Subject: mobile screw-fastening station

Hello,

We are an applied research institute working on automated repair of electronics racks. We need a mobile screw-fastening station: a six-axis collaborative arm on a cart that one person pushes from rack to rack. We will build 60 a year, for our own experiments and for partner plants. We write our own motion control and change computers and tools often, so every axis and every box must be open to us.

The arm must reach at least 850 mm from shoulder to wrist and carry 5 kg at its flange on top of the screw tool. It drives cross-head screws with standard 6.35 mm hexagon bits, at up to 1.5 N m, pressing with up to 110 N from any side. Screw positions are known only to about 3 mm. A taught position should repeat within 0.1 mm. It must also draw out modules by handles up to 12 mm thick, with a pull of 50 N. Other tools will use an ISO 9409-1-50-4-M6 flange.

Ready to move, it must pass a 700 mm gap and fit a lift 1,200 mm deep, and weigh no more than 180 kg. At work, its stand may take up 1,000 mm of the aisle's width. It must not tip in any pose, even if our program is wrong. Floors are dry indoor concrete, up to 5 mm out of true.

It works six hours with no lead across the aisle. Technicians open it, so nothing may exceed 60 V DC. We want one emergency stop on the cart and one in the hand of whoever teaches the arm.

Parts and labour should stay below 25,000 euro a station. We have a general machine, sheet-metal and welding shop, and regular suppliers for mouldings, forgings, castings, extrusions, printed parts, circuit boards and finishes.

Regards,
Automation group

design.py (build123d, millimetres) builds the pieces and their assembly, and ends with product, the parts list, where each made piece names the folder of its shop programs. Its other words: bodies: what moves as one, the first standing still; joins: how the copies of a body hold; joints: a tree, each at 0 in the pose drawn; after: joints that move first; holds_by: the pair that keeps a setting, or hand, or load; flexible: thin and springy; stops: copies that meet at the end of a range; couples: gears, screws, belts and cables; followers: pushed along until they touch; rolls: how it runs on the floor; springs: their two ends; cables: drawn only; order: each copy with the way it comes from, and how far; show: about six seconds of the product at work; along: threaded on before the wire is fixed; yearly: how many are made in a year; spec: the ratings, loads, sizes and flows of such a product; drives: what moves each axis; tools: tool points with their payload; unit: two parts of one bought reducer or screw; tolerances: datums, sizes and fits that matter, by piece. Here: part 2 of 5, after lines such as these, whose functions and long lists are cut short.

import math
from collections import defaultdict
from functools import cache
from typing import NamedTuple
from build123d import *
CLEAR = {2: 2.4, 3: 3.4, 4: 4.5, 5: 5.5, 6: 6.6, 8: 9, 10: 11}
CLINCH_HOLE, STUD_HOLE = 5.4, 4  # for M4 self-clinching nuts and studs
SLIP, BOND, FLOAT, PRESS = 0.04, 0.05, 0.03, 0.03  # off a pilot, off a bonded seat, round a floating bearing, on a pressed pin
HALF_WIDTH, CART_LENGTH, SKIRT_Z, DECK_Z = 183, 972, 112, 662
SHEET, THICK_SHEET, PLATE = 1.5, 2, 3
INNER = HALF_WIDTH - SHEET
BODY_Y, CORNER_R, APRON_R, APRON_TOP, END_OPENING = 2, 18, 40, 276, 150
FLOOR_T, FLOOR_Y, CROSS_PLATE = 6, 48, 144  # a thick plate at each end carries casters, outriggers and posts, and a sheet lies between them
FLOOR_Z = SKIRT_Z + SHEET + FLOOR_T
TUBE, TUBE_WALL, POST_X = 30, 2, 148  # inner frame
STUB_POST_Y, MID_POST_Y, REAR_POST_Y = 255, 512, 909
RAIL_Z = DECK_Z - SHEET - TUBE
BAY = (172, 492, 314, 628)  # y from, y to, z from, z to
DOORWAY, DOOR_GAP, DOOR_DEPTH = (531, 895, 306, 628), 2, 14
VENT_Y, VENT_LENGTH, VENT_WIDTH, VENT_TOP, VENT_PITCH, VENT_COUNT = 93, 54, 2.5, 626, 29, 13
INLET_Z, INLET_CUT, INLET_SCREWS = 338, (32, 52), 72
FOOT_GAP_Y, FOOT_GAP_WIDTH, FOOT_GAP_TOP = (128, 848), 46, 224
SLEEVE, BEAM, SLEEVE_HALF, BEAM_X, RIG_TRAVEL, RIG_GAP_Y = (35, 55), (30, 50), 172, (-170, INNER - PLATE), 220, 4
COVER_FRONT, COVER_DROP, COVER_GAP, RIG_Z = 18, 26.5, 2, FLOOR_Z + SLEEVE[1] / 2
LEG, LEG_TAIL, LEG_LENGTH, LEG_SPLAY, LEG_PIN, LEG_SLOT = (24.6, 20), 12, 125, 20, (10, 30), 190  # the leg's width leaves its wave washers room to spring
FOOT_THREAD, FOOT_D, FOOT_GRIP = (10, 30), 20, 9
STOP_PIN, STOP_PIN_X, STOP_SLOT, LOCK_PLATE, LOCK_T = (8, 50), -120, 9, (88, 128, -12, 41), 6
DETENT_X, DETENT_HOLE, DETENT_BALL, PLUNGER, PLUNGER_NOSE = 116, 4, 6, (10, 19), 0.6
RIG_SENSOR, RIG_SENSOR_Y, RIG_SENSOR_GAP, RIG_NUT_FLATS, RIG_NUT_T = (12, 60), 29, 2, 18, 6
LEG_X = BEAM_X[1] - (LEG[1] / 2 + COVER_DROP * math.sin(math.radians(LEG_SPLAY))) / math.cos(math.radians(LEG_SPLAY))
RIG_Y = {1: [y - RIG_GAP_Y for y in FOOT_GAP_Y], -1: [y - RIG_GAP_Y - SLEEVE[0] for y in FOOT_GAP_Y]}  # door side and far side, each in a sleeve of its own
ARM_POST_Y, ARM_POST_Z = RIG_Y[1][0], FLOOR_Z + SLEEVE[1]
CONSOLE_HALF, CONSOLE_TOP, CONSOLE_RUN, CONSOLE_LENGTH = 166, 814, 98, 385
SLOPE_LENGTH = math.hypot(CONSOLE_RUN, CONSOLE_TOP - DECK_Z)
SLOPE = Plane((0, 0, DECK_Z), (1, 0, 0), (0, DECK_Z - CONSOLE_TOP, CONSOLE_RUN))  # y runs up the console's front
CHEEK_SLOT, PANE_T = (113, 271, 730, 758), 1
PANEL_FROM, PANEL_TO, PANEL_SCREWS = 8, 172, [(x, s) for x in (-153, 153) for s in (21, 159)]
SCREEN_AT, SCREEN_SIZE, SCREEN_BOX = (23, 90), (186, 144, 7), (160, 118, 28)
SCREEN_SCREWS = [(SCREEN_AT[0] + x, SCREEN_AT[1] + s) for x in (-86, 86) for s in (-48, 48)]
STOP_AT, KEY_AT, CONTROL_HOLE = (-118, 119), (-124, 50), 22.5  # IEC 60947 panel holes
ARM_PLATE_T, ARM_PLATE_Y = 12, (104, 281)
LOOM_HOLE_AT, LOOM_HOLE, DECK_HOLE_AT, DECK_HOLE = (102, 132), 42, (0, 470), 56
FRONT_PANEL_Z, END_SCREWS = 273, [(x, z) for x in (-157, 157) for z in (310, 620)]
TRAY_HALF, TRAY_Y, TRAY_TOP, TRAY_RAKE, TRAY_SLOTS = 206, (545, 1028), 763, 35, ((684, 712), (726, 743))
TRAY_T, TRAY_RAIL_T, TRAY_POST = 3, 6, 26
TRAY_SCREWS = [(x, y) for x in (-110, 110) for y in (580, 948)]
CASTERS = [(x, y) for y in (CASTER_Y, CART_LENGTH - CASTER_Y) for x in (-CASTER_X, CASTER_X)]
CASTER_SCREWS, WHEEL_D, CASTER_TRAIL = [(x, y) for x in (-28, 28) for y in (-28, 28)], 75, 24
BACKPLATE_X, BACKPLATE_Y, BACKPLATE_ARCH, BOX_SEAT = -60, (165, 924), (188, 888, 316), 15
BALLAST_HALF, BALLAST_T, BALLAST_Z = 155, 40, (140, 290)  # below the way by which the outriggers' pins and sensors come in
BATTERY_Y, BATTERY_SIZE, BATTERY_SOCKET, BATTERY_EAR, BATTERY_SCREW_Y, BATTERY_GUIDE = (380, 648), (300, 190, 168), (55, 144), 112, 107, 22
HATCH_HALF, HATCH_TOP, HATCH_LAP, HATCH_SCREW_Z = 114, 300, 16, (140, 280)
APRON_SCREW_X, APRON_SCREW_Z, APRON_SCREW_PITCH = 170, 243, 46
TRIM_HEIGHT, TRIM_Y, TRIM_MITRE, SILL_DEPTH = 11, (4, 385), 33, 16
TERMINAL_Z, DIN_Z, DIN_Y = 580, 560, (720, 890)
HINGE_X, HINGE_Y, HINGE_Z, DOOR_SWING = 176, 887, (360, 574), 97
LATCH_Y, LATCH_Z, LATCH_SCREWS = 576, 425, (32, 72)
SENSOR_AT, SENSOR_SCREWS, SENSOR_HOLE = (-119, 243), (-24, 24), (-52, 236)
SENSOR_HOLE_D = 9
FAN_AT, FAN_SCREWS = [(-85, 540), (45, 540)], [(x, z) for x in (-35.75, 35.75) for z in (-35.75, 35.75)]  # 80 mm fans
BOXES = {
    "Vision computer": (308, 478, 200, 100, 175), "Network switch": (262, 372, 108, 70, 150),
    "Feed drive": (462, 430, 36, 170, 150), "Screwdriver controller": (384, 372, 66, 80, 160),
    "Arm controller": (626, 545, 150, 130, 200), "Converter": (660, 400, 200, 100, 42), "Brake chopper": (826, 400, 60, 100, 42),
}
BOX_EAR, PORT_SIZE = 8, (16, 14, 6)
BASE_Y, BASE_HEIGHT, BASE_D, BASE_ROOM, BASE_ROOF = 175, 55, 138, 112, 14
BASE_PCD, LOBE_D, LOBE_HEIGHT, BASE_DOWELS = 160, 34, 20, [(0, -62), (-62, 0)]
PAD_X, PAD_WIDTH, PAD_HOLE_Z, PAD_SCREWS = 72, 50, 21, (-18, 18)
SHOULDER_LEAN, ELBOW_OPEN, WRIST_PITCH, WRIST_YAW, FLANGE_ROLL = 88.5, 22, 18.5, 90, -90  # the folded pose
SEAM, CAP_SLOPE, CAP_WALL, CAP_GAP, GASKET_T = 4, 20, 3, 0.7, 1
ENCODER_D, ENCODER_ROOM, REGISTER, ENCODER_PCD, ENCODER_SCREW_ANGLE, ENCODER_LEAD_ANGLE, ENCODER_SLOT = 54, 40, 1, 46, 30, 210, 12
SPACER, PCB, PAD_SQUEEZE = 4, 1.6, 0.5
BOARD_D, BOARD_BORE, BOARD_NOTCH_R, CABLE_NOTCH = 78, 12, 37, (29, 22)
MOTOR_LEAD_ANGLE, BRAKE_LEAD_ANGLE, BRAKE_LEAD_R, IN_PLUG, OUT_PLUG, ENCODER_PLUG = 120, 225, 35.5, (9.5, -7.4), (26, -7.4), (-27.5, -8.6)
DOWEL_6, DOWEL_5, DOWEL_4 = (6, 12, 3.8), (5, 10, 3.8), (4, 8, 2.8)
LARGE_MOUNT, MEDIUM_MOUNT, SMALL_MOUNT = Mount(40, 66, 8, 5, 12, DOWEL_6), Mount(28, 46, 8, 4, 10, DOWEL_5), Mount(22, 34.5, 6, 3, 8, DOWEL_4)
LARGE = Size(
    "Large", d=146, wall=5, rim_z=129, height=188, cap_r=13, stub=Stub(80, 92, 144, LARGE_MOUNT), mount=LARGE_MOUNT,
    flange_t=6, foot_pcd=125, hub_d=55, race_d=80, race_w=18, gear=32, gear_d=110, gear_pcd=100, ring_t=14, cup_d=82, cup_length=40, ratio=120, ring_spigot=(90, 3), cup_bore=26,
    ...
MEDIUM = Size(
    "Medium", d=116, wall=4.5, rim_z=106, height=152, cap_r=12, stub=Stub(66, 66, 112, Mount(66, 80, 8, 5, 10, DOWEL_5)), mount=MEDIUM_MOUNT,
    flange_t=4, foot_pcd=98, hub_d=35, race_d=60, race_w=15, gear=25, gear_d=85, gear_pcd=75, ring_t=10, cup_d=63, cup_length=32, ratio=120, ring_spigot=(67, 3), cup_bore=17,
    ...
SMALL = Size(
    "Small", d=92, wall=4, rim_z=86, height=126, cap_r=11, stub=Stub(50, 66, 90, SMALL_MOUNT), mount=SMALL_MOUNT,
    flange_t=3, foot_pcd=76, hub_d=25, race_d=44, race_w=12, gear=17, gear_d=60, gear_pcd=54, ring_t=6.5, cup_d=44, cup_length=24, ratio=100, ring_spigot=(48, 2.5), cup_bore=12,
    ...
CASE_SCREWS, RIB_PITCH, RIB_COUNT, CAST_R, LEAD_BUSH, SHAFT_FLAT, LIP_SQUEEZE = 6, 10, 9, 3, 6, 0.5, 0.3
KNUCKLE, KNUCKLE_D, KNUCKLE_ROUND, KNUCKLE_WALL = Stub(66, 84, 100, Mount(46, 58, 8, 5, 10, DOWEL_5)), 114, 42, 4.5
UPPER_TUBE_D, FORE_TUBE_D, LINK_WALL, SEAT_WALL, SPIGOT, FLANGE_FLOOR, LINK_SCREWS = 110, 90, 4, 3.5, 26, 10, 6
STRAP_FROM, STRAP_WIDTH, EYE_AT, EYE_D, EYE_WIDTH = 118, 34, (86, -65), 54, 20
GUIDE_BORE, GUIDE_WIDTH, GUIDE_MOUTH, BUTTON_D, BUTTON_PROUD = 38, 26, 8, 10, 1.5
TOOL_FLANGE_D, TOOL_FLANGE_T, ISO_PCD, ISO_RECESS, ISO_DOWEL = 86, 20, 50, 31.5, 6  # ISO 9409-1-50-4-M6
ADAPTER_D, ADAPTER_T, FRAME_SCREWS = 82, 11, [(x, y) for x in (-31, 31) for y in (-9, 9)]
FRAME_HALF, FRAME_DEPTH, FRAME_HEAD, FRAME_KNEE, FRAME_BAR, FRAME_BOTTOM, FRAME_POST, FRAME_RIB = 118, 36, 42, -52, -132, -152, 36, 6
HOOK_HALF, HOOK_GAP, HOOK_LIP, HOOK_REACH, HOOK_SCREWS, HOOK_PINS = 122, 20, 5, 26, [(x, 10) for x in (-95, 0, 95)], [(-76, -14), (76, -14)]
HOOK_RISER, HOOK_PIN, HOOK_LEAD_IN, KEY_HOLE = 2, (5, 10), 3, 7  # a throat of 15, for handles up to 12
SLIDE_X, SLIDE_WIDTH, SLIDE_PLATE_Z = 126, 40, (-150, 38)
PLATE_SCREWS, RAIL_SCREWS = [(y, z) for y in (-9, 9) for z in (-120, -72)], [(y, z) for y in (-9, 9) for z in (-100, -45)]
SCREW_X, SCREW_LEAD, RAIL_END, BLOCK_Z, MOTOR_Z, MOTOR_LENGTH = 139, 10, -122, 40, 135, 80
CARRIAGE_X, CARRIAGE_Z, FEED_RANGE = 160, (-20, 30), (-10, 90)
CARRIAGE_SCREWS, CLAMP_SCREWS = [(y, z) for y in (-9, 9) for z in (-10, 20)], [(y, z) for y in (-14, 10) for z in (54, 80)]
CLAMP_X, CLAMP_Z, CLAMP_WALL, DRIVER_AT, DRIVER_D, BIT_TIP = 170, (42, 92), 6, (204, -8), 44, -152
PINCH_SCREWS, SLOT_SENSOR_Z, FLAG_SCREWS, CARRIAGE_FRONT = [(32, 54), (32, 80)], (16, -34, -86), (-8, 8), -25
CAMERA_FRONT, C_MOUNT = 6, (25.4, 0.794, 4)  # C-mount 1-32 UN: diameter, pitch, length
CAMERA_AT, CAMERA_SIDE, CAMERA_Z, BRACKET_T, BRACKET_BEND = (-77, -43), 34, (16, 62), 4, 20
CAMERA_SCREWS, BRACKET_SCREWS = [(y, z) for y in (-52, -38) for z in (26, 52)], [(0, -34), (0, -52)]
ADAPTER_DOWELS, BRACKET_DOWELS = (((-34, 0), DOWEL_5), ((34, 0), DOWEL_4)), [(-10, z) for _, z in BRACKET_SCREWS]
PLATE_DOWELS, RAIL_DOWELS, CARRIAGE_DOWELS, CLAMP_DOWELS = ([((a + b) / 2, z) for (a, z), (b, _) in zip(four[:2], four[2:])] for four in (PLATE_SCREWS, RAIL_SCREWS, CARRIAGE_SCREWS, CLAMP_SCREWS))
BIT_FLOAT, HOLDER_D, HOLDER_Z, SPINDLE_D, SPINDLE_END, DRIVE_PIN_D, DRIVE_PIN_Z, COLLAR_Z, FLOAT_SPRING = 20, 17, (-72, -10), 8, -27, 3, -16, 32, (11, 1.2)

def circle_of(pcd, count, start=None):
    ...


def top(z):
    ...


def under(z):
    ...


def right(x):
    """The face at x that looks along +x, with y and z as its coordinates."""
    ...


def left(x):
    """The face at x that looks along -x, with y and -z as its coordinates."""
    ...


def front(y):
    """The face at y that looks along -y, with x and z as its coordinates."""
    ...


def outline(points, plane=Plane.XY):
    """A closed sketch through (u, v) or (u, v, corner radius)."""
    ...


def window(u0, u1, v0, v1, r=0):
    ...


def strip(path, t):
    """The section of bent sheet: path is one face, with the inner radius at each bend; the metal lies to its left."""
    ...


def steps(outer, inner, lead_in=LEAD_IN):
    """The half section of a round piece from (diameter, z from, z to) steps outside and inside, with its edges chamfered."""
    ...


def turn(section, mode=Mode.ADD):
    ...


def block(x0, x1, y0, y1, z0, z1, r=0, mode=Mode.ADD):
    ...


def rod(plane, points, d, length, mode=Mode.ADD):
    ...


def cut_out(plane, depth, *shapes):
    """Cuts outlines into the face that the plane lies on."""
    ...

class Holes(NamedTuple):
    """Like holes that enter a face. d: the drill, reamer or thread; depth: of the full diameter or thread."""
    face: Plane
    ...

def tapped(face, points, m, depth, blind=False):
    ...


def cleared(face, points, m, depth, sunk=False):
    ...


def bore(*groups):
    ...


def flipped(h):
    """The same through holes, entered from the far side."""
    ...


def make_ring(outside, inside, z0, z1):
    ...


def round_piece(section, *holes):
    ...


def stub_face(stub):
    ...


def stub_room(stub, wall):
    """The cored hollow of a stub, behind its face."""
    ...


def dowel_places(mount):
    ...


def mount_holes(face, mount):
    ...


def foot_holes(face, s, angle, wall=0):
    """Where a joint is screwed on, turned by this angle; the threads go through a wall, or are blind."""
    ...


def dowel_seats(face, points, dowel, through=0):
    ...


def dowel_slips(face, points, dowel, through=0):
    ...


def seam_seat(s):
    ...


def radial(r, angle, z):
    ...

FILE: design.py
@cache
def make_thermal_pad():
    """Under the half bridges."""
    with BuildPart() as pad:
        revolve(outline(window(15, ENCODER_D / 2 - 0.5, 0, SPACER + PAD_SQUEEZE), Plane.XZ.rotated((0, 0, MOTOR_LEAD_ANGLE - 45))), Axis.Z, 90)
    return pad.part


@cache
def make_lead_grommet(lead_d):
    """Slit; it grips the three leads in the board, so that they twist along the tube, clear of its end, and not at the solder."""
    return round_piece(steps([(BOARD_BORE + 3, -1, 0), (BOARD_BORE, 0, PCB), (BOARD_BORE + 3, PCB, PCB + 1)], [(round(2.17 * lead_d, 1), -1, PCB + 1)], 0.3))


@cache
def make_plug(size, socket):
    """Half of a mated pair that stands along z. The plug's nose has one corner cut off, so it enters its socket one way only."""
    (w, t), (x, y, length) = (v / 2 - 1 for v in size[:2]), size
    nose = lambda play: outline([(-w - play, -t - play), (w + play, -t - play), (w + play, t - 1), (w - 1, t + play), (-w - play, t + play)], top(length / 2))
    with BuildPart() as half:
        block(-x / 2, x / 2, -y / 2, y / 2, *((0, length / 2) if socket else (length / 2, length)), 1)
        extrude(nose(0.05 * socket), -length / 4 - 0.2 * socket, mode=Mode.SUBTRACT if socket else Mode.ADD)
    return half.part


@cache
def make_seam_ring(s):
    """Bonded in the housing; its lip presses on the driven face."""
    seat, depth = seam_seat(s)
    bore_d, lip = seat - 4, -LIP_SQUEEZE
    return round_piece(steps([((bore_d + 1.2, bore_d + 3), lip, 1), (s.d - 1.5, 1, SEAM), (seat - BOND, SEAM, depth)], [(bore_d, lip, depth)], 0))


# ---------------------------------------------------------------- base and links
def base_outline():
    with BuildSketch() as foot:
        Circle(BASE_D / 2)
        for k in range(4):
            with Locations(Rot(0, 0, 45 + 90 * k) * Pos(BASE_PCD / 2 - 10, 0)):
                SlotCenterToCenter(20, LOBE_D)
        add(outline(window(0, PAD_X, -PAD_WIDTH / 2, PAD_WIDTH / 2)))
        fillet([v for v in foot.vertices() if abs(math.hypot(v.X, v.Y) - BASE_D / 2) < 0.01 and v.X < PAD_X - 8.5], 8)
    return foot.sketch


def base_holes():
    return {"top": foot_holes(top(BASE_HEIGHT), LARGE, 0),
            "under": [flipped(cleared(top(LOBE_HEIGHT), circle_of(BASE_PCD, 4), 10, LOBE_HEIGHT)), Holes(under(0), [(x, -y) for x, y in BASE_DOWELS], 6, 10, "ream", True)],
            "pad": [Holes(right(PAD_X), [(0, PAD_HOLE_Z)], 20, 18), tapped(right(PAD_X), [(y, PAD_HOLE_Z) for y in PAD_SCREWS], 4, 9, blind=True)]}


@cache
def make_base():
    with BuildPart() as base:
        extrude(base_outline(), LOBE_HEIGHT)
        rod(top(0), [(0, 0)], BASE_D, BASE_HEIGHT)
        block(0, PAD_X, -PAD_WIDTH / 2, PAD_WIDTH / 2, 0, BASE_HEIGHT)
        fillet([e for e in base.edges().filter_by(Axis.Z) if abs(abs(e.center().Y) - PAD_WIDTH / 2) < 0.01 and 0 < e.center().X < PAD_X - 1], 6.5)
        rod(top(0), [(0, 0)], BASE_ROOM, BASE_HEIGHT - BASE_ROOF, Mode.SUBTRACT)
        rod(top(0), [(0, 0)], LARGE_MOUNT.pilot, BASE_HEIGHT, Mode.SUBTRACT)
        bore(*sum(base_holes().values(), []))
    return base.part


@cache
def make_base_connector():
    with BuildPart() as box:
        block(PAD_X, PAD_X + 56, -23, 23, 2, 40, 4)
        block(PAD_X + 14, PAD_X + 42, -8, 8, 40, 44, 3)
        block(PAD_X + 6, PAD_X + 10, -24.5, 24.5, 0.5, 41.5)  # the hood's rim
        rod(Plane((PAD_X + 22, -18, 25), z_dir=(-0.1, -1, -0.2)), [(0, 0)], 21, 24)
        bore(Holes(right(PAD_X + 56), [(y, PAD_HOLE_Z) for y in PAD_SCREWS], CLEAR[4], 56, counterbore=(7.6, 8)))
    return box.part


def knuckle_section(inset):
    r, z0 = KNUCKLE_D / 2 - inset, MEDIUM_MOUNT.wall * bool(inset)
    end = KNUCKLE.z + KNUCKLE_D / 2 + 6 - inset
    return [(0, z0), (r, z0, CAST_R) if inset else (r, z0), (r, end, KNUCKLE_ROUND - inset), (0, end)]


def knuckle_holes():
    return foot_holes(under(0), MEDIUM, ELBOW_OPEN, MEDIUM_MOUNT.wall), mount_holes(stub_face(KNUCKLE), KNUCKLE.mount)


@cache
def make_knuckle():
    axis = Plane((0, 0, KNUCKLE.z), (0, 0, 1), (1, 0, 0))
    with BuildPart() as knuckle:
        turn(knuckle_section(0))
        rod(axis, [(0, 0)], KNUCKLE.d, KNUCKLE.length)
        turn(knuckle_section(KNUCKLE_WALL), Mode.SUBTRACT)
        add(stub_room(KNUCKLE, KNUCKLE_WALL), mode=Mode.SUBTRACT)
        for holes, mount in zip(knuckle_holes(), (MEDIUM_MOUNT, KNUCKLE.mount)):
            bore(Holes(holes[0].face, [(0, 0)], mount.pilot, mount.wall), *holes)
    return knuckle.part


def tube_flange_section(f):
    mount, spigot, collar, end = f.stub.mount, f.tube_d - 2 * SEAT_WALL - BOND, f.tube_d + 2, f.length + SPIGOT
    cone = [((f.stub.d, collar), 10, f.length - 6), (collar, f.length - 6, f.length)] if f.stub.d > collar else [(collar, 10, f.length)]
    return steps([(mount.pilot - SLIP, -3, 0), (max(f.stub.d, collar), 0, 10), *cone, (spigot, f.length, end)],
                 [(mount.pilot - 5, -3, FLANGE_FLOOR), (f.tube_d - 2 * LINK_WALL - 12, FLANGE_FLOOR, end)], 0.6)


def link_screw_faces(r, z):
    return [radial(r, 360 / LINK_SCREWS * k, z) for k in range(LINK_SCREWS)]


def tube_flange_holes(f):
    mount = f.stub.mount
    return [cleared(top(FLANGE_FLOOR), circle_of(mount.pcd, mount.count), mount.m, FLANGE_FLOOR), dowel_slips(under(0), dowel_places(mount), mount.dowel),
            *[tapped(face, [(0, 0)], 4, 7.5) for face in link_screw_faces(f.tube_d / 2 - SEAT_WALL, f.length + SPIGOT / 2)]]


@cache
def make_tube_flange(f):
    return round_piece(tube_flange_section(f), *tube_flange_holes(f))


def link_tube_holes(d, length):
    return [Holes(face, [(0, 0)], CLEAR[4], LINK_WALL + 0.5, countersink=9.4) for z in (SPIGOT / 2, length - SPIGOT / 2) for face in link_screw_faces(d / 2, z)]


@cache
def make_link_tube(d, length):
    """Both ends are faced, and bored H8 for the flanges' spigots."""
    seat, depth = d - 2 * SEAT_WALL, SPIGOT + 1
    section = steps([(d, 0, length)], [(seat, 0, depth), (d - 2 * LINK_WALL, depth, length - depth), (seat, length - depth, length)], 0.3)
    return round_piece(section, *link_tube_holes(d, length))


@cache
def make_loom_strap():
    """Its tail ends in an eye, which lies in the groove of the loom's guide."""
    (x, z), r, side = EYE_AT, UPPER_TUBE_D / 2, front(EYE_WIDTH / 2)
    with BuildPart() as strap:
        turn(window(r, r + 1, 0, STRAP_WIDTH))
        extrude(outline(strip([(r + 0.4, STRAP_WIDTH - 4), (r + 0.4, 0), (x - EYE_D / 2 - 1.2, z)], 1), side), EYE_WIDTH, dir=side.z_dir)
        rod(side, [EYE_AT], EYE_D + 3, EYE_WIDTH)
        rod(side, [EYE_AT], EYE_D, EYE_WIDTH, Mode.SUBTRACT)
    return strap.part


@cache
def make_loom_guide():
    """Both mouths are bells, so the loom and its buttons slide through at any angle as the arm unfolds."""
    r, rim, end, groove = GUIDE_BORE / 2, EYE_D / 2 + 2, GUIDE_WIDTH / 2, EYE_WIDTH / 2 + 0.25
    half = [(r, end, GUIDE_MOUTH), (rim, end, 1.5), (rim, groove), (EYE_D / 2, groove)]
    return round_piece(half + [(u, -v, *more) for u, v, *more in half[::-1]])


# ---------------------------------------------------------------- tool
ISO_SCREWS, ISO_PIN = circle_of(ISO_PCD, 4), [(0, ISO_PCD / 2)]


def tool_flange_section():
    return steps([(TOOL_FLANGE_D, 0, TOOL_FLANGE_T)], [(ISO_RECESS, 0, 6), (SMALL_MOUNT.pilot, 6, TOOL_FLANGE_T)], 0.6)


def tool_flange_holes():
    return [*foot_holes(top(TOOL_FLANGE_T), SMALL, -FLANGE_ROLL),
            tapped(under(0), ISO_SCREWS, 6, 10, blind=True), Holes(under(0), [(x, -y) for x, y in ISO_PIN], ISO_DOWEL, 7, "ream", True),
            tapped(radial(TOOL_FLANGE_D / 2, -70, 11), [(0, 0)], 5, 6, blind=True)]


@cache
def make_tool_flange():
    return round_piece(tool_flange_section(), *tool_flange_holes())


def adapter_section():
    return steps([(ADAPTER_D, -ADAPTER_T, 0), (ISO_RECESS - SLIP, 0, 4)], [(20, -ADAPTER_T, 4)], 0.6)


def adapter_holes():
    face = under(-ADAPTER_T)
    return [cleared(face, ISO_SCREWS, 6, ADAPTER_T, sunk=True), tapped(face, FRAME_SCREWS, 5, ADAPTER_T), Holes(face, [(x, -y) for x, y in ISO_PIN], ISO_DOWEL + SLIP / 2, ADAPTER_T, "ream"),
            *[dowel_seats(face, [at], dowel) for at, dowel in ADAPTER_DOWELS]]


@cache
def make_adapter():
    return round_piece(adapter_section(), *adapter_holes())


FRAME_NECK = -ADAPTER_T - 10


def frame_holes():
    bar = FRAME_BAR - FRAME_BOTTOM
    face, neck = front(-FRAME_DEPTH / 2), -ADAPTER_T - FRAME_NECK
    return {"front": [tapped(face, BRACKET_SCREWS, 4, 9, blind=True), dowel_seats(face, BRACKET_DOWELS, DOWEL_4)],
            "top": [cleared(top(-ADAPTER_T), FRAME_SCREWS, 5, neck), *[dowel_slips(top(-ADAPTER_T), [at], dowel, neck) for at, dowel in ADAPTER_DOWELS]],
            "under": [Holes(under(FRAME_BOTTOM), FRAME_SCREWS, KEY_HOLE, bar), tapped(under(FRAME_BOTTOM), [(x, -y) for x, y in HOOK_SCREWS], 5, 12, blind=True)],
            "side": [tapped(right(FRAME_HALF), PLATE_SCREWS, 4, FRAME_RIB), dowel_seats(right(FRAME_HALF), PLATE_DOWELS, DOWEL_4, FRAME_RIB)]}


@cache
def make_tool_frame():
    """A post and two ribs carry the hook bar; the right rib carries the slide."""
    half = [(FRAME_HEAD, -ADAPTER_T), (FRAME_HALF, FRAME_KNEE, 4), (FRAME_HALF, FRAME_BOTTOM)]
    inner = FRAME_HALF - FRAME_RIB
    light = [(FRAME_POST / 2, FRAME_NECK, 6.5), (FRAME_HEAD + 5, FRAME_NECK, 6.5), (inner, FRAME_KNEE - 4, 6.5), (inner, FRAME_BAR, 6.5), (FRAME_POST / 2, FRAME_BAR, 6.5)]
    mirrored = lambda points: [(-p[0], *p[1:]) for p in points[::-1]]
    with BuildPart() as frame:
        extrude(outline(half + mirrored(half), Plane.XZ), FRAME_DEPTH / 2, both=True)
        chamfer(frame.edges().filter_by(Axis.X).group_by(Axis.Z)[0].sort_by(Axis.Y)[0], HOOK_LEAD_IN)
        cut_out(front(-FRAME_DEPTH / 2), FRAME_DEPTH, light, mirrored(light))
        cut_out(front(-FRAME_DEPTH / 2), 4, window(-4, 4, FRAME_BAR + 2, -64, 3.5))
        bore(*sum(frame_holes().values(), []))
    return frame.part


HOOK_Z = FRAME_BOTTOM - HOOK_GAP - HOOK_LIP


def hook_holes():
    face, height = under(HOOK_Z), HOOK_GAP + HOOK_LIP
    return [cleared(face, [(x, -y) for x, y in HOOK_SCREWS], 5, height, sunk=True), Holes(face, [(x, -y) for x, y in HOOK_PINS], HOOK_PIN[0] - PRESS, HOOK_LIP, "ream"),
            Holes(face, FRAME_SCREWS, KEY_HOLE, height)]


@cache
def make_hook():
    """The lip and its two pins catch behind a module's handle to draw it out. A key reaches the frame's screws through it."""
    with BuildPart() as hook:
        block(-HOOK_HALF, HOOK_HALF, -HOOK_REACH, FRAME_DEPTH / 2, HOOK_Z, HOOK_Z + HOOK_LIP)
        block(-HOOK_HALF, HOOK_HALF, HOOK_RISER, FRAME_DEPTH / 2, HOOK_Z, FRAME_BOTTOM)
        bore(*hook_holes())
    return hook.part


def slide_plate_holes():
    t = SLIDE_X - FRAME_HALF
    return {"face": [cleared(right(SLIDE_X), PLATE_SCREWS, 4, t, sunk=True), tapped(right(SLIDE_X), RAIL_SCREWS, 3, t),
                     dowel_slips(right(SLIDE_X), PLATE_DOWELS, DOWEL_4, t), dowel_seats(right(SLIDE_X), RAIL_DOWELS, DOWEL_4, t)],
            "edge": [tapped(front(-SLIDE_WIDTH / 2), [(SLIDE_X - t / 2, z + dz) for z in SLOT_SENSOR_Z for dz in (-6, 6)], 3, 6, blind=True)]}


@cache
def make_slide_plate():
    with BuildPart() as plate:
        block(FRAME_HALF, SLIDE_X, -SLIDE_WIDTH / 2, SLIDE_WIDTH / 2, *SLIDE_PLATE_Z)
        bore(*sum(slide_plate_holes().values(), []))
    return plate.part


def carriage_plate_holes():
    t = CLAMP_X - CARRIAGE_X
    back = flipped(cleared(right(CLAMP_X), CLAMP_SCREWS, 4, t, sunk=True))
    return {"face": [cleared(right(CLAMP_X), CARRIAGE_SCREWS, 3, t, sunk=True), dowel_seats(right(CLAMP_X), CLAMP_DOWELS, DOWEL_4)],
            "back": [back, dowel_seats(left(CARRIAGE_X), [(y, -z) for y, z in CARRIAGE_DOWELS], DOWEL_4)],
            "edge": [tapped(front(CARRIAGE_FRONT), [(CARRIAGE_X + t / 2, z + 5) for z in FLAG_SCREWS], 3, 7.5, blind=True)]}


@cache
def make_carriage_plate():
    with BuildPart() as plate:
        block(CARRIAGE_X, CLAMP_X, CARRIAGE_FRONT, SLIDE_WIDTH / 2, CARRIAGE_Z[0], CLAMP_Z[1] + 4)
        bore(*sum(carriage_plate_holes().values(), []))
    return plate.part


CLAMP_HALF, EAR_HALF, EAR_END, SLIT = DRIVER_D / 2 + CLAMP_WALL, 16, 40, 2


def clamp_holes():
    x = DRIVER_AT[0]
    return {"foot": [flipped(tapped(right(CLAMP_X + 8.5), CLAMP_SCREWS, 4, 8.5))._replace(blind=True), dowel_slips(left(CLAMP_X), [(y, -z) for y, z in CLAMP_DOWELS], DOWEL_4)],
            "ear": [cleared(right(x + EAR_HALF), PINCH_SCREWS, 5, EAR_HALF - SLIT / 2, sunk=True), tapped(right(x - SLIT / 2), PINCH_SCREWS, 5, EAR_HALF - SLIT / 2)]}


@cache
def make_driver_clamp():
    (x, y), (z0, z1) = DRIVER_AT, CLAMP_Z
    y0, y1 = y - CLAMP_HALF, y + CLAMP_HALF
    with BuildPart() as clamp:
        extrude(outline([(CLAMP_X, y0), (x + CLAMP_HALF, y0, 4), (x + CLAMP_HALF, y1, 4), (x + EAR_HALF, y1, 6.5), (x + EAR_HALF, EAR_END, 2),
                         (x - EAR_HALF, EAR_END, 2), (x - EAR_HALF, y1, 6.5), (CLAMP_X, y1)], top(z0)), z1 - z0)
        rod(top(z0), [DRIVER_AT], DRIVER_D, z1 - z0, Mode.SUBTRACT)
        block(x - SLIT / 2, x + SLIT / 2, y, EAR_END, z0, z1, mode=Mode.SUBTRACT)
        bore(*sum(clamp_holes().values(), []))
    return clamp.part


@cache
def make_home_flag():
    face = front(CARRIAGE_FRONT - SHEET)
    with BuildPart() as flag:
        extrude(outline([(131, 1), (CARRIAGE_X - 2, 1, 2), (CARRIAGE_X - 2, -9, 2), (CLAMP_X + 1, -9, 2), (CLAMP_X + 1, 19, 2), (CARRIAGE_X - 2, 19, 2), (CARRIAGE_X - 2, 9, 2), (131, 9)], face), -SHEET)
        bore(cleared(face, carriage_plate_holes()["edge"][0].points, 3, SHEET))
    return flag.part


CAMERA_X = CAMERA_AT[0] + CAMERA_SIDE / 2
BRACKET_SLIPS = dowel_slips(front(-FRAME_DEPTH / 2 - BRACKET_T), BRACKET_DOWELS, DOWEL_4, BRACKET_T)


@cache
def make_camera_bracket(reamed=True):
    """Its bend ends low, so that the wrist swings over it."""
    y, leg, edge = -FRAME_DEPTH / 2, CAMERA_X + 2 * BRACKET_T, CAMERA_AT[1] - CAMERA_SIDE / 2
    with BuildPart() as bracket:
        extrude(outline(strip([(leg + 2, y), (CAMERA_X, y, BRACKET_T), (CAMERA_X, edge)], BRACKET_T), top(0)), BRACKET_BEND)
        extrude(outline(window(edge, y - 2 * BRACKET_T - 4, 0, CAMERA_Z[1]), right(CAMERA_X)), BRACKET_T)
        extrude(outline([(leg, BRACKET_BEND), (leg, -30, 8), (-18, -60, 4), (9, -60, 4), (9, -26, 4), (-22, -26, 4), (-40, -8, 4), (-40, BRACKET_BEND, 1)], front(y)), BRACKET_T)
        bore(cleared(front(y - BRACKET_T), BRACKET_SCREWS, 4, BRACKET_T), cleared(right(CAMERA_X + BRACKET_T), CAMERA_SCREWS, 3, BRACKET_T), *[BRACKET_SLIPS] * reamed)
    return bracket.part


CAMERA_THREADS = tapped(right(CAMERA_X), CAMERA_SCREWS, 3, 5, blind=True)


@cache
def make_camera():
    (x, y), h = CAMERA_AT, CAMERA_SIDE / 2
    with BuildPart() as camera:
        block(x - h, x + h, y - h, y + h, *CAMERA_Z, 2)
        block(x - h, x + h, y - h, y + h, CAMERA_Z[0] + 6, CAMERA_Z[0] + 6.6, mode=Mode.SUBTRACT)  # the seam behind its front plate
        block(x - h + 0.6, x + h - 0.6, y - h + 0.6, y + h - 0.6, *CAMERA_Z, 2)
        rod(top(CAMERA_Z[1]), [(x + 6, y + 6)], 10, 8)
        rod(top(CAMERA_FRONT), [CAMERA_AT], 30, CAMERA_Z[0] - CAMERA_FRONT)
        rod(top(CAMERA_FRONT), [CAMERA_AT], C_MOUNT[0], C_MOUNT[2] + 2, Mode.SUBTRACT)
        bore(CAMERA_THREADS)
    return camera.part


def c_mount(male, at=(0, 0)):
    d, pitch, length = C_MOUNT
    return {"male": male, "d": d, "pitch": pitch, "from": [*at, CAMERA_FRONT], "to": [*at, CAMERA_FRONT + length + 2 * (not male)]}


@cache
def make_lens():
    end = CAMERA_FRONT + C_MOUNT[2]
    barrel = [(44, -53, -40), (37, -40, -30), (39, -30, -18), (37, -18, -14), (39, -14, -2), (32, -2, CAMERA_FRONT), (C_MOUNT[0], CAMERA_FRONT, end)]
    with BuildPart() as lens:
        turn(steps(barrel, [(34, -53, -50), (0, -50, end)], 0.8))
        rod(left(-19), [(-6, 8)], 4, 6)  # the thumb screw that locks the iris
    return lens.part


MOTOR_SCREWS = [(SCREW_X + a, a) for a in (-16, 16)]
SLIDE_THREADS = tapped(top(MOTOR_Z), MOTOR_SCREWS, 4, 9, blind=True)
CARRIAGE_THREADS = tapped(right(CARRIAGE_X), CARRIAGE_SCREWS, 3, 7, blind=True)
COUPLING_Z = MOTOR_Z - 32


@cache
def make_slide_rail():
    h, foot = SLIDE_WIDTH / 2, CARRIAGE_Z[0] - FEED_RANGE[1]
    with BuildPart() as rail:
        block(SLIDE_X, SLIDE_X + 20, -h, h, RAIL_END, BLOCK_Z)
        block(SLIDE_X + 4, SLIDE_X + 20, -14, 14, foot, BLOCK_Z, mode=Mode.SUBTRACT)
        block(SLIDE_X, SLIDE_X + 28, -h, h, RAIL_END, foot)
        block(SCREW_X - h, SCREW_X + h, -h, h, BLOCK_Z, MOTOR_Z, 2)
        rod(top(RAIL_END + 2), [(SCREW_X, 0)], 8.1, MOTOR_Z - RAIL_END, Mode.SUBTRACT)
        rod(top(COUPLING_Z - 4), [(SCREW_X, 0)], 30, MOTOR_Z, Mode.SUBTRACT)
        cut_out(front(-h), 8, window(SCREW_X - 8, SCREW_X + 8, COUPLING_Z, MOTOR_Z - 6, 3))
        bore(cleared(right(SLIDE_X + 4), RAIL_SCREWS, 3, 4), dowel_slips(right(SLIDE_X + 4), RAIL_DOWELS, DOWEL_4, 4), SLIDE_THREADS)
    return rail.part


@cache
def make_slide_carriage():
    with BuildPart() as carriage:
        block(SLIDE_X + 8, CARRIAGE_X, -13.95, 13.95, *CARRIAGE_Z)
        block(SLIDE_X + 21, CARRIAGE_X, -18, 18, *CARRIAGE_Z)
        rod(top(CARRIAGE_Z[0]), [(SCREW_X, 0)], 8.1, 50, Mode.SUBTRACT)
        bore(CARRIAGE_THREADS, dowel_slips(right(CARRIAGE_X), CARRIAGE_DOWELS, DOWEL_4))
    return carriage.part


@cache
def make_ball_screw():
    return round_piece(steps([(8, RAIL_END + 2.1, COUPLING_Z + 11)], []))


@cache
def make_feed_motor():
    with BuildPart() as motor:
        block(-20, 20, -20, 20, 0, MOTOR_LENGTH, 3)
        block(-20.4, 20.4, -20.4, 20.4, 40, 44, 3)  # the end shield, between motor and brake
        block(-20.4, 20.4, -20.4, 20.4, MOTOR_LENGTH - 14, MOTOR_LENGTH, 3)  # the encoder's cap
        for x in (-16, 16):
            block(x - 5, x + 5, x - 5, x + 5, 5, MOTOR_LENGTH, mode=Mode.SUBTRACT)
        block(6, 26, -10, 9, 14, 36, 2)
        block(6, 26, -10, 9, 52, 72, 2)
        rod(under(0), [(0, 0)], 30 - SLIP, 2.5)
        rod(top(-2.5), [(0, 0)], 8.1, 40, Mode.SUBTRACT)
        bore(cleared(top(5), [(x - SCREW_X, y) for x, y in MOTOR_SCREWS], 4, 5))
    return motor.part


@cache
def make_feed_motor_shaft():
    return round_piece(steps([(8, -19, 37.4)], []))


@cache
def make_slot_sensor():
    y = -SLIDE_WIDTH / 2
    with BuildPart() as sensor:
        block(106, 129, y - 13, y, -11, 11)
        block(129, 139, y - 13, y - 8, -4, 4)
        block(129, 139, y - 3.5, y - 0.5, -4, 4)
        bore(cleared(front(y - 13), [((SLIDE_X + FRAME_HALF) / 2, z) for z in (-6, 6)], 3, 13, sunk=True))
    return sensor.part


DRIVER_TOP = 256


@cache
def make_screwdriver():
    """With a seam behind its nose, the plug of its lead on top, and the boss of its reversing switch beside the hexagon."""
    body = [((38, 40), -20, -6), ((40, DRIVER_D), -6, 8), (DRIVER_D - 1.5, 8, 9), (DRIVER_D, 9, CLAMP_Z[1]), (38, CLAMP_Z[1], 186), (14, 186, 220), (18, 220, 238), ((14, 9), 238, DRIVER_TOP)]
    with BuildPart() as driver:
        turn(steps(body, [(HOLDER_D + 0.1, -20, COLLAR_Z + 4), (10.1, COLLAR_Z + 4, 50), (0, 50, DRIVER_TOP)], 1))
        with BuildSketch(top(184)):
            RegularPolygon(21.5, 6, major_radius=False)
        extrude(amount=26)
        block(10, 22, 6, 20, 172, 204, 3)
    return driver.part


@cache
def make_torque_nut():
    with BuildPart() as nut:
        turn(steps([((32, 36), -52, -42), (36, -42, -20)], [(HOLDER_D + 0.1, -52, -20)], 1))
        rod(top(-40), circle_of(38, 12), 4, 17, Mode.SUBTRACT)  # flutes for the fingers
    return nut.part


@cache
def make_spindle():
    """The holder's cross pin takes the torque in its slot, and stops at the slot's ends."""
    with BuildPart() as spindle:
        turn(steps([(SPINDLE_D, SPINDLE_END, COLLAR_Z), (HOLDER_D, COLLAR_Z, COLLAR_Z + 3.9), (10, COLLAR_Z + 3.9, 49.9)], []))
        with BuildSketch(Plane.YZ), Locations((0, DRIVE_PIN_Z + BIT_FLOAT / 2)):
            SlotOverall(BIT_FLOAT + DRIVE_PIN_D, DRIVE_PIN_D + 0.1, rotation=90)
        extrude(amount=SPINDLE_D, both=True, mode=Mode.SUBTRACT)
    return spindle.part


@cache
def make_bit_holder():
    (z0, z1), floor = HOLDER_Z, SPINDLE_END - BIT_FLOAT - 1
    with BuildPart() as holder:
        turn(steps([((12, HOLDER_D), z0, z0 + 6), (HOLDER_D, z0 + 6, z1)], [(0, z0, floor), (SPINDLE_D + 0.05, floor, z1)]))
        rod(right(-SPINDLE_D / 2 - 1), [(0, DRIVE_PIN_Z)], DRIVE_PIN_D, SPINDLE_D + 2)
        with BuildSketch(top(z0)):
            RegularPolygon(6.35 / 2, 6, major_radius=False)  # ISO 1173 E6.3 socket
        extrude(amount=18, mode=Mode.SUBTRACT)
        rod(top(z0 + 18), [(0, 0)], 6.05, 3, Mode.SUBTRACT)
    return holder.part


def make_float_spring():
    outside, wire = FLOAT_SPRING
    return make_ring(outside, outside - 2 * wire, 0, COLLAR_Z - HOLDER_Z[1])


@cache
def make_bit_magnet():
    return round_piece(steps([(6, 0, 3)], [], 0))


@cache
def make_bit():
    with BuildPart() as bit:
        turn([(0, BIT_TIP), (0.8, BIT_TIP), (2.5, BIT_TIP + 5), (2.5, -74), (0, -74)])
        with BuildSketch(top(-76)):
            RegularPolygon(6.32 / 2, 6, major_radius=False)
        extrude(amount=22)
        with Locations(top(BIT_TIP + 4)), PolarLocations(2.4, 4, 45):
            Box(2.2, 2.2, 10, rotation=(0, 0, 45), mode=Mode.SUBTRACT)
    return bit.part


# ---------------------------------------------------------------- cart: made pieces
REAR_Y = CART_LENGTH - BODY_Y
ARM_PLATE_Z = CONSOLE_TOP - SHEET - ARM_PLATE_T
BASE_SCREWS = [(x, y + BASE_Y) for x, y in circle_of(BASE_PCD, 4)]
BASE_PINS = [(x, y + BASE_Y) for x, y in BASE_DOWELS]
APRON_SCREWS = [(k * APRON_SCREW_X, APRON_SCREW_Z + j * APRON_SCREW_PITCH / 2) for k in (-1, 1) for j in (-1, 1)]
LUG_HOLES = [(0, j * APRON_SCREW_PITCH / 2) for j in (-1, 1)]
HATCH_SCREWS = [(k * (HATCH_HALF + HATCH_LAP / 2), z) for k in (-1, 1) for z in HATCH_SCREW_Z]
HATCH_NUTS = [(y + u, z) for y in BATTERY_Y for u, z in HATCH_SCREWS]


def cross_plate_holes():
    return tapped(top(FLOOR_Z), [(x + u, y + v) for x, y in CASTERS[:2] for u, v in CASTER_SCREWS], 6, FLOOR_T)


@cache
def make_cross_plate(drilled=True):
    with BuildPart() as plate:
        block(-INNER, INNER, FLOOR_Y, FLOOR_Y + CROSS_PLATE, FLOOR_Z - FLOOR_T, FLOOR_Z, 3)
        bore(*[cross_plate_holes()] * drilled)
    return plate.part


@cache
def make_floor_plate():
    with BuildPart() as plate:
        block(-INNER, INNER, FLOOR_Y + CROSS_PLATE, CART_LENGTH - FLOOR_Y - CROSS_PLATE, FLOOR_Z - THICK_SHEET, FLOOR_Z, 1)
    return plate.part


def arm_plate_holes():
    face = top(ARM_PLATE_Z + ARM_PLATE_T)
    return [tapped(face, BASE_SCREWS, 10, ARM_PLATE_T), Holes(face, BASE_PINS, 6 - PRESS, ARM_PLATE_T, "ream")]

@cache
def make_arm_plate(drilled=True):
    (x, y), r = LOOM_HOLE_AT, LOOM_HOLE / 2 + 3
    with BuildPart() as plate:
        block(-POST_X - TUBE / 2, POST_X + TUBE / 2, *ARM_PLATE_Y, ARM_PLATE_Z, ARM_PLATE_Z + ARM_PLATE_T, 3)
        block(x - r, x + r, ARM_PLATE_Y[0] - 15, y + r + 6, ARM_PLATE_Z, ARM_PLATE_Z + ARM_PLATE_T, 12, Mode.SUBTRACT)
        bore(*arm_plate_holes() * drilled)
    return plate.part


# Square tubes of the frame: length, and the holes in each
VENT_HOLE = Holes(right(TUBE / 2), [(0, 50)], 4, TUBE_WALL)
KEEPER_SCREWS = [(0, LATCH_Z + dz - FLOOR_Z) for dz in (-14, 14)]
HINGE_SCREWS = [(-7, z + dz - FLOOR_Z) for z in HINGE_Z for dz in (-14, 14)]


def screwed_from_within(points, d):
    """Screw holes in a post's front wall, and the holes in its back wall that the screws pass."""
    return [Holes(front(-TUBE / 2), points, d, TUBE_WALL), flipped(Holes(front(TUBE / 2 - TUBE_WALL), points, 8, TUBE_WALL))]


FRAME_TUBES = {
    "Arm post": (ARM_PLATE_Z - ARM_POST_Z, [VENT_HOLE]),
    "Stub post": (ARM_PLATE_Z - RAIL_Z - TUBE, [VENT_HOLE]),
    "Middle post": (RAIL_Z - FLOOR_Z, screwed_from_within(KEEPER_SCREWS, 5)),  # wide holes, to set the keeper
    "Rear post": (RAIL_Z - FLOOR_Z, screwed_from_within(HINGE_SCREWS, CLEAR[4])),
    "Top rail": (REAR_POST_Y - ARM_POST_Y, []),
    "Cross rail": (2 * POST_X - TUBE, [VENT_HOLE]),
}


@cache
def make_frame_tube(name):
    length, holes = FRAME_TUBES[name]
    with BuildPart() as tube:
        with BuildSketch():
            RectangleRounded(TUBE, TUBE, 3)
            RectangleRounded(TUBE - 2 * TUBE_WALL, TUBE - 2 * TUBE_WALL, 1, mode=Mode.SUBTRACT)
        extrude(amount=length)
        bore(*holes)
    return tube.part


@cache
def make_side_panel(door_side):
    """Above the aprons both ends roll round the corners. The far side has vents and the batteries' hatches."""
    r, face, z1 = CORNER_R - SHEET, right(HALF_WIDTH), DECK_Z - SHEET
    gaps = FOOT_GAP_Y if door_side else [y - RIG_GAP_Y for y in RIG_Y[-1]]
    vents = [z for z in (VENT_TOP - k * VENT_PITCH for k in range(VENT_COUNT)) if not (door_side and abs(z - INLET_Z) < INLET_SCREWS / 2 + 6)]
    skirt = [(BODY_Y, SKIRT_Z, APRON_R), *[p for y in gaps for p in ((y - FOOT_GAP_WIDTH / 2, SKIRT_Z), (y - FOOT_GAP_WIDTH / 2, FOOT_GAP_TOP, 3), (y + FOOT_GAP_WIDTH / 2, FOOT_GAP_TOP, 3), (y + FOOT_GAP_WIDTH / 2, SKIRT_Z))],
             (REAR_Y, SKIRT_Z, APRON_R), (REAR_Y, APRON_TOP), (REAR_Y - CORNER_R - 2, APRON_TOP), (REAR_Y - CORNER_R - 2, APRON_TOP + 2),
             (BODY_Y + CORNER_R + 2, APRON_TOP + 2), (BODY_Y + CORNER_R + 2, APRON_TOP), (BODY_Y, APRON_TOP)]
    with BuildPart() as panel:
        extrude(outline(strip([(END_OPENING, BODY_Y), (HALF_WIDTH, BODY_Y, r), (HALF_WIDTH, REAR_Y, r), (END_OPENING, REAR_Y)], SHEET), top(APRON_TOP + 2)), z1 - APRON_TOP - 2)
        extrude(outline(skirt, face), -SHEET)
        cut_out(face, SHEET, *[window(VENT_Y - VENT_LENGTH / 2, VENT_Y + VENT_LENGTH / 2, z - VENT_WIDTH / 2, z + VENT_WIDTH / 2, 1) for z in vents])
        ends = [(x, z) for x, z in END_SCREWS if x > 0]
        bore(Holes(front(BODY_Y), ends, 5, SHEET), Holes(front(REAR_Y - SHEET), ends, CLINCH_HOLE, SHEET))
        if door_side:
            w, h = INLET_CUT
            cut_out(face, SHEET, window(*BAY, 2), window(*DOORWAY, 2), window(VENT_Y - w / 2, VENT_Y + w / 2, INLET_Z - h / 2, INLET_Z + h / 2, 2))
            bore(Holes(face, [(VENT_Y, INLET_Z + k * INLET_SCREWS / 2) for k in (-1, 1)], CLINCH_HOLE, SHEET))
        else:
            cut_out(face, SHEET, *[window(y - HATCH_HALF, y + HATCH_HALF, FLOOR_Z - 0.5, HATCH_TOP, 2) for y in BATTERY_Y])
            bore(Holes(face, HATCH_NUTS, CLINCH_HOLE, SHEET))
            mirror(about=Plane.YZ, mode=Mode.REPLACE)
    return panel.part


@cache
def make_battery_hatch():
    face = right(-HALF_WIDTH)
    with BuildPart() as hatch:
        extrude(outline(window(-HATCH_HALF - HATCH_LAP, HATCH_HALF + HATCH_LAP, SKIRT_Z, HATCH_TOP + HATCH_LAP, 4), face), -SHEET)
        bore(Holes(face, HATCH_SCREWS, 5, SHEET))
    return hatch.part


EAR_X = THICK_SHEET - BATTERY_SIZE[0] / 2


@cache
def make_battery_guide():
    """It stands on edge beside a battery: one end stops it, and the other takes the screw of its ear."""
    end, side = BATTERY_SIZE[0] / 2 + 0.5, BATTERY_SIZE[1] / 2 + 1
    with BuildPart() as guide:
        extrude(outline(strip([(EAR_X, HATCH_HALF), (EAR_X, side, THICK_SHEET), (end, side, THICK_SHEET), (end, side - 20)], THICK_SHEET)), BATTERY_GUIDE / 2, both=True)
        bore(Holes(left(EAR_X), [(BATTERY_SCREW_Y, 0)], CLINCH_HOLE, THICK_SHEET))
    return guide.part


# The pieces of an outrigger: x runs outward along the middle of its sleeve, from the middle of the cart.
def box_tube(size, x0, x1):
    with BuildPart() as tube:
        with BuildSketch(right(x0)):
            RectangleRounded(*size, 3)
            RectangleRounded(*(v - 2 * TUBE_WALL for v in size), 1, mode=Mode.SUBTRACT)
        extrude(amount=x1 - x0)
    return tube.part


PLUNGER_HOLE = Holes(top(SLEEVE[1] / 2), [(DETENT_X, 0)], CLEAR[PLUNGER[0]], TUBE_WALL)


@cache
def make_sleeve():
    """The beam's pin stops at both ends of its slot."""
    with BuildPart() as sleeve:
        add(box_tube(SLEEVE, -SLEEVE_HALF, SLEEVE_HALF))
        with BuildSketch(front(SLEEVE[0] / 2)), Locations((STOP_PIN_X + RIG_TRAVEL / 2, 0)):
            SlotOverall(RIG_TRAVEL + STOP_PIN[0], STOP_SLOT)
        extrude(amount=TUBE_WALL, mode=Mode.SUBTRACT)
        bore(PLUNGER_HOLE)
    return sleeve.part


def lock_plate_holes():
    face = top(SLEEVE[1] / 2 + LOCK_T)
    return [tapped(face, [(DETENT_X, 0)], PLUNGER[0], LOCK_T), tapped(face, [(STOP_PIN_X + RIG_TRAVEL, RIG_SENSOR_Y)], RIG_SENSOR[0], LOCK_T)]


@cache
def make_lock_plate(drilled=True):
    """Its ball plunger holds the beam in or out, and its sensor sees the stop pin when the beam is right out."""
    with BuildPart() as plate:
        block(*LOCK_PLATE, SLEEVE[1] / 2, SLEEVE[1] / 2 + LOCK_T, 3)
        bore(*lock_plate_holes() * drilled)
    return plate.part


def beam_holes():
    side = front(-BEAM[0] / 2)
    return [Holes(side, [(LEG_X, 0)], LEG_PIN[0] + 0.1, BEAM[0]), Holes(side, [(STOP_PIN_X, 0)], STOP_PIN[0] - PRESS, BEAM[0], "ream"),
            Holes(top(BEAM[1] / 2), [(DETENT_X, 0), (DETENT_X - RIG_TRAVEL, 0)], DETENT_HOLE, TUBE_WALL)]


@cache
def make_beam():
    """The leg folds into it from below."""
    half = BEAM[0] / 2 - TUBE_WALL
    with BuildPart() as beam:
        add(box_tube(BEAM, *BEAM_X))
        block(BEAM_X[1] - LEG_SLOT, BEAM_X[1] + 10, -half, half, -BEAM[1] / 2, TUBE_WALL + 1 - BEAM[1] / 2, 6, Mode.SUBTRACT)
        bore(*beam_holes())
    return beam.part


@cache
def make_foot_cover():
    """Welded on the beam's end. A finger hooks behind it, and its lower edge stops the leg."""
    with BuildPart() as cover:
        extrude(outline(window(-COVER_FRONT, BEAM[0] / 2, -COVER_DROP, FOOT_GAP_TOP - COVER_GAP - RIG_Z, 2), right(BEAM_X[1])), PLATE)
    return cover.part


def leg_holes():
    return [Holes(front(-LEG[0] / 2), [(0, 0)], LEG_PIN[0] - PRESS, LEG[0], "ream"), tapped(left(-LEG_LENGTH), [(0, 0)], FOOT_THREAD[0], FOOT_THREAD[1] + 3, blind=True)]


@cache
def make_leg():
    """Two wave washers hold it where it is put; the load holds it against its stop."""
    with BuildPart() as leg:
        block(-LEG_LENGTH, LEG_TAIL, -LEG[0] / 2, LEG[0] / 2, -LEG[1] / 2, LEG[1] / 2)
        bore(*leg_holes())
    return leg.part


@cache
def make_apron(with_sensor):
    with BuildPart() as apron:
        extrude(outline(strip([(BODY_Y, APRON_TOP), (BODY_Y, SKIRT_Z, APRON_R - SHEET), (FLOOR_Y + 14, SKIRT_Z)], SHEET), Plane.YZ), INNER, both=True)
        bore(Holes(front(BODY_Y), APRON_SCREWS, 5, SHEET))
        if with_sensor:
            bore(Holes(front(BODY_Y), [(SENSOR_AT[0] + x, SENSOR_AT[1]) for x in SENSOR_SCREWS], CLINCH_HOLE, SHEET), Holes(front(BODY_Y), [SENSOR_HOLE], SENSOR_HOLE_D, SHEET))
    return apron.part


@cache
def make_apron_lug():
    """Welded inside the side panel, it takes two screws of an apron."""
    with BuildPart() as lug:
        block(APRON_SCREW_X - INNER, INNER - APRON_SCREW_X, APRON_SCREW_Z - APRON_TOP, APRON_TOP - APRON_SCREW_Z, 0, THICK_SHEET, 1)
        bore(Holes(top(THICK_SHEET), LUG_HOLES, CLINCH_HOLE, THICK_SHEET))
    return lug.part


TRIM_WIDTH, TRIM_HALF = HALF_WIDTH - CONSOLE_HALF - 0.5, (TRIM_Y[1] - TRIM_Y[0]) / 2
TRIM_SECTION = [(0, 0), (TRIM_WIDTH, 0), (TRIM_WIDTH, 1), (1, TRIM_HEIGHT), (0, TRIM_HEIGHT)]


@cache
def make_deck_trim():
    """The bevel from the side panel up to the console; its ends follow the console's slopes and the deck's corner."""
    with BuildPart() as trim:
        extrude(outline(TRIM_SECTION, Plane.XZ), TRIM_HALF, both=True)
        for k in (-1, 1):
            split(bisect_by=Plane((0, k * TRIM_HALF, 0), z_dir=(1, k, math.tan(math.radians(TRIM_MITRE)))), keep=Keep.BOTTOM)
    return trim.part


@cache
def make_deck():
    half = [(HALF_WIDTH, REAR_Y, CORNER_R), (HALF_WIDTH, BODY_Y, CORNER_R - 2), (CONSOLE_HALF + 0.5, BODY_Y), (CONSOLE_HALF + 0.5, 7), (POST_X + TUBE / 2 + 0.5, 7), (POST_X + TUBE / 2 + 0.5, 300, 3)]
    with BuildPart() as deck:
        extrude(outline(half + [(-p[0], *p[1:]) for p in half[::-1]], top(DECK_Z)), -SHEET)
        bore(Holes(top(DECK_Z), [DECK_HOLE_AT], DECK_HOLE, SHEET), Holes(top(DECK_Z), TRAY_SCREWS, CLINCH_HOLE, SHEET))
    return deck.part


@cache
def make_console():
    path = [(CONSOLE_LENGTH - 1, DECK_Z + 1.5), (CONSOLE_LENGTH - CONSOLE_RUN, CONSOLE_TOP, 3), (CONSOLE_RUN, CONSOLE_TOP, 3), (0, DECK_Z)]
    with BuildPart() as console:
        extrude(outline(strip(path, SHEET), Plane.YZ), CONSOLE_HALF, both=True)
        cut_out(SLOPE, SHEET, window(-143, 143, 24, 156, 6))
        face = top(CONSOLE_TOP)
        bore(Holes(SLOPE, PANEL_SCREWS, CLINCH_HOLE, SHEET), Holes(face, BASE_SCREWS, 12, SHEET), Holes(face, BASE_PINS, 8, SHEET), Holes(face, [LOOM_HOLE_AT], LOOM_HOLE, SHEET))
    return console.part


@cache
def make_cheek():
    inset, rise = SHEET * SLOPE_LENGTH / (CONSOLE_TOP - DECK_Z), CONSOLE_TOP - SHEET - DECK_Z
    run = CONSOLE_RUN * rise / (CONSOLE_TOP - DECK_Z)
    with BuildPart() as cheek:
        extrude(outline([(inset + 0.1, 0), (CONSOLE_LENGTH - inset - 0.1, 0), (CONSOLE_LENGTH - inset - run - 0.1, rise, 3.5), (inset + run + 0.1, rise, 3.5)]), SHEET)
        cut_out(top(SHEET), SHEET, window(*CHEEK_SLOT[:2], CHEEK_SLOT[2] - DECK_Z, CHEEK_SLOT[3] - DECK_Z, 2))
    return cheek.part


@cache
def make_cheek_pane():
    with BuildPart() as pane:
        block(CHEEK_SLOT[0] - 8, CHEEK_SLOT[1] + 8, CHEEK_SLOT[2] - DECK_Z - 8, CHEEK_SLOT[3] - DECK_Z + 8, 0, PANE_T, 3)
    return pane.part


@cache
def make_screen_panel():
    (x, s), (w, h, _) = SCREEN_AT, SCREEN_BOX
    with BuildPart() as panel:
        block(-CONSOLE_HALF + 2, CONSOLE_HALF - 2, PANEL_FROM, PANEL_TO, 0, SHEET, 3)
        cut_out(top(SHEET), SHEET, window(x - w / 2 - 1, x + w / 2 + 1, s - h / 2 - 1, s + h / 2 + 1, 2))
        bore(cleared(top(SHEET), PANEL_SCREWS, 4, SHEET), cleared(top(SHEET), SCREEN_SCREWS, 3, SHEET), Holes(top(SHEET), [STOP_AT, KEY_AT], CONTROL_HOLE, SHEET))
    return panel.part


@cache
def make_front_panel():
    with BuildPart() as panel:
        extrude(outline([(-CONSOLE_HALF, FRONT_PANEL_Z, 14), (CONSOLE_HALF, FRONT_PANEL_Z, 14), (CONSOLE_HALF, DECK_Z - 1.5), (-CONSOLE_HALF, DECK_Z - 1.5)], front(0)), -THICK_SHEET)
        bore(Holes(front(0), END_SCREWS, STUD_HOLE, THICK_SHEET), Holes(front(0), [(0, 345)], 16, THICK_SHEET), Holes(front(0), [(0, 366)], 5, THICK_SHEET))
    return panel.part


@cache
def make_rear_panel():
    """With the outlets of both fans."""
    face = front(REAR_Y)
    with BuildPart() as panel:
        extrude(outline(window(-CONSOLE_HALF, CONSOLE_HALF, FRONT_PANEL_Z, DECK_Z - 1.5, 6), face), -SHEET)
        cut_out(face, SHEET, *[window(x - 28, x + 28, z + 8 * k - 2.5, z + 8 * k + 2.5, 2) for x, z in FAN_AT for k in range(-4, 5)])
        bore(Holes(face, END_SCREWS, 5, SHEET), cleared(face, [(x + u, z + v) for x, z in FAN_AT for u, v in FAN_SCREWS], 4, SHEET))
    return panel.part


@cache
def make_door():
    y0, y1, z0, z1 = (v + k * DOOR_GAP for v, k in zip(DOORWAY, (1, -1, 1, -1)))
    section = strip([(HALF_WIDTH - DOOR_DEPTH, z0), (HALF_WIDTH, z0, SHEET), (HALF_WIDTH, z1, SHEET), (HALF_WIDTH - DOOR_DEPTH, z1)], SHEET)
    with BuildPart() as door:
        extrude(outline(section, front(y0 + 10)), y0 + 22 - y1)
        extrude(outline(window(y0, y1, z0 + 2 * SHEET, z1 - 2 * SHEET), right(HALF_WIDTH)), -SHEET)
        bore(Holes(right(HALF_WIDTH), [(LATCH_Y, LATCH_Z)], 19.5, SHEET), cleared(right(HALF_WIDTH), [(LATCH_Y, LATCH_Z + dz) for dz in LATCH_SCREWS], 4, SHEET))
    return door.part


@cache
def make_door_keeper():
    """The door shuts on its outer face, and the latch's cam hooks behind it."""
    y = MID_POST_Y - TUBE / 2 - THICK_SHEET
    with BuildPart() as keeper:
        extrude(outline(strip([(POST_X - 10, y), (INNER, y, THICK_SHEET), (INNER, DOORWAY[0] + 11)], THICK_SHEET), top(LATCH_Z - 24)), 48)
        bore(Holes(front(y), [(POST_X, z + FLOOR_Z) for _, z in KEEPER_SCREWS], CLINCH_HOLE, THICK_SHEET))
    return keeper.part


@cache
def make_tray():
    with BuildPart() as tray:
        block(-TRAY_HALF, TRAY_HALF, *TRAY_Y, DECK_Z, DECK_Z + TRAY_T, 1)
        bore(cleared(top(DECK_Z + TRAY_T), TRAY_SCREWS, 4, TRAY_T))
    return tray.part


@cache
def make_tray_side():
    """Both sides and the end are welded on the tray as one rail; the cart is pushed by it."""
    (y0, y1), z, face = TRAY_Y, DECK_Z + TRAY_T, right(0)
    rake = lambda height: y0 - TRAY_RAKE * (height - z) / (TRAY_TOP - z)
    with BuildPart() as side:
        extrude(outline([(y0, z), (y1, z), (y1, TRAY_TOP, 2), (rake(TRAY_TOP), TRAY_TOP, 8)], face), -TRAY_RAIL_T)
        cut_out(face, TRAY_RAIL_T, *[[(rake(a) + TRAY_POST, a, 3), (y1 - TRAY_POST, a, 3), (y1 - TRAY_POST, b, 3), (rake(b) + TRAY_POST, b, 3)] for a, b in TRAY_SLOTS])
    return side.part


@cache
def make_tray_end():
    half, face = TRAY_HALF - TRAY_RAIL_T, front(TRAY_Y[1] - TRAY_RAIL_T)
    with BuildPart() as end:
        extrude(outline(window(-half, half, DECK_Z + TRAY_T, TRAY_TOP), face), -TRAY_RAIL_T)
        cut_out(face, TRAY_RAIL_T, *[window(TRAY_POST - TRAY_HALF, TRAY_HALF - TRAY_POST, a, b, 3) for a, b in TRAY_SLOTS])
    return end.part


def box_screws(name):
    y, z, width, height, _ = BOXES[name]
    return [(y, z + k * (height / 2 + BOX_EAR)) for k in (-1, 1)] if width < 50 else [(y + k * (width / 2 + BOX_EAR), z + k * height / 4) for k in (-1, 1)]


DIN_SCREWS = [(y, DIN_Z) for y in (DIN_Y[0] + 6, DIN_Y[1] - 6)]
TERMINAL_Y = (BAY[0] + 40, BAY[1] - 30)
TERMINAL_SCREWS = [(y, TERMINAL_Z) for y in (TERMINAL_Y[0] + 6, TERMINAL_Y[1] - 6)]
TERMINAL_X = POST_X - TUBE / 2
BACKPLATE_SCREWS = [p for name in BOXES for p in box_screws(name)] + DIN_SCREWS


@cache
def make_backplate():
    """It stands astride the batteries, and is open behind the large boxes."""
    lights = [window(y - w / 2 + BOX_SEAT, y + w / 2 - BOX_SEAT, z - h / 2 + BOX_SEAT, z + h / 2 - BOX_SEAT, 10) for y, z, w, h, _ in BOXES.values() if min(w, h) > 6 * BOX_SEAT]
    with BuildPart() as plate:
        extrude(outline(window(*BACKPLATE_Y, FLOOR_Z, RAIL_Z), right(BACKPLATE_X)), -PLATE)
        cut_out(right(BACKPLATE_X), PLATE, window(*BACKPLATE_ARCH[:2], FLOOR_Z - 20, BACKPLATE_ARCH[2], 10), *lights)
        bore(Holes(right(BACKPLATE_X), BACKPLATE_SCREWS, CLINCH_HOLE, PLATE))
    return plate.part


@cache
def make_ballast_bar():
    """Welded behind the rear posts, it holds the cart when the arm reaches and presses forward."""
    y = REAR_POST_Y + TUBE / 2
    with BuildPart() as bar:
        block(-BALLAST_HALF, BALLAST_HALF, y, y + BALLAST_T, *BALLAST_Z)
    return bar.part
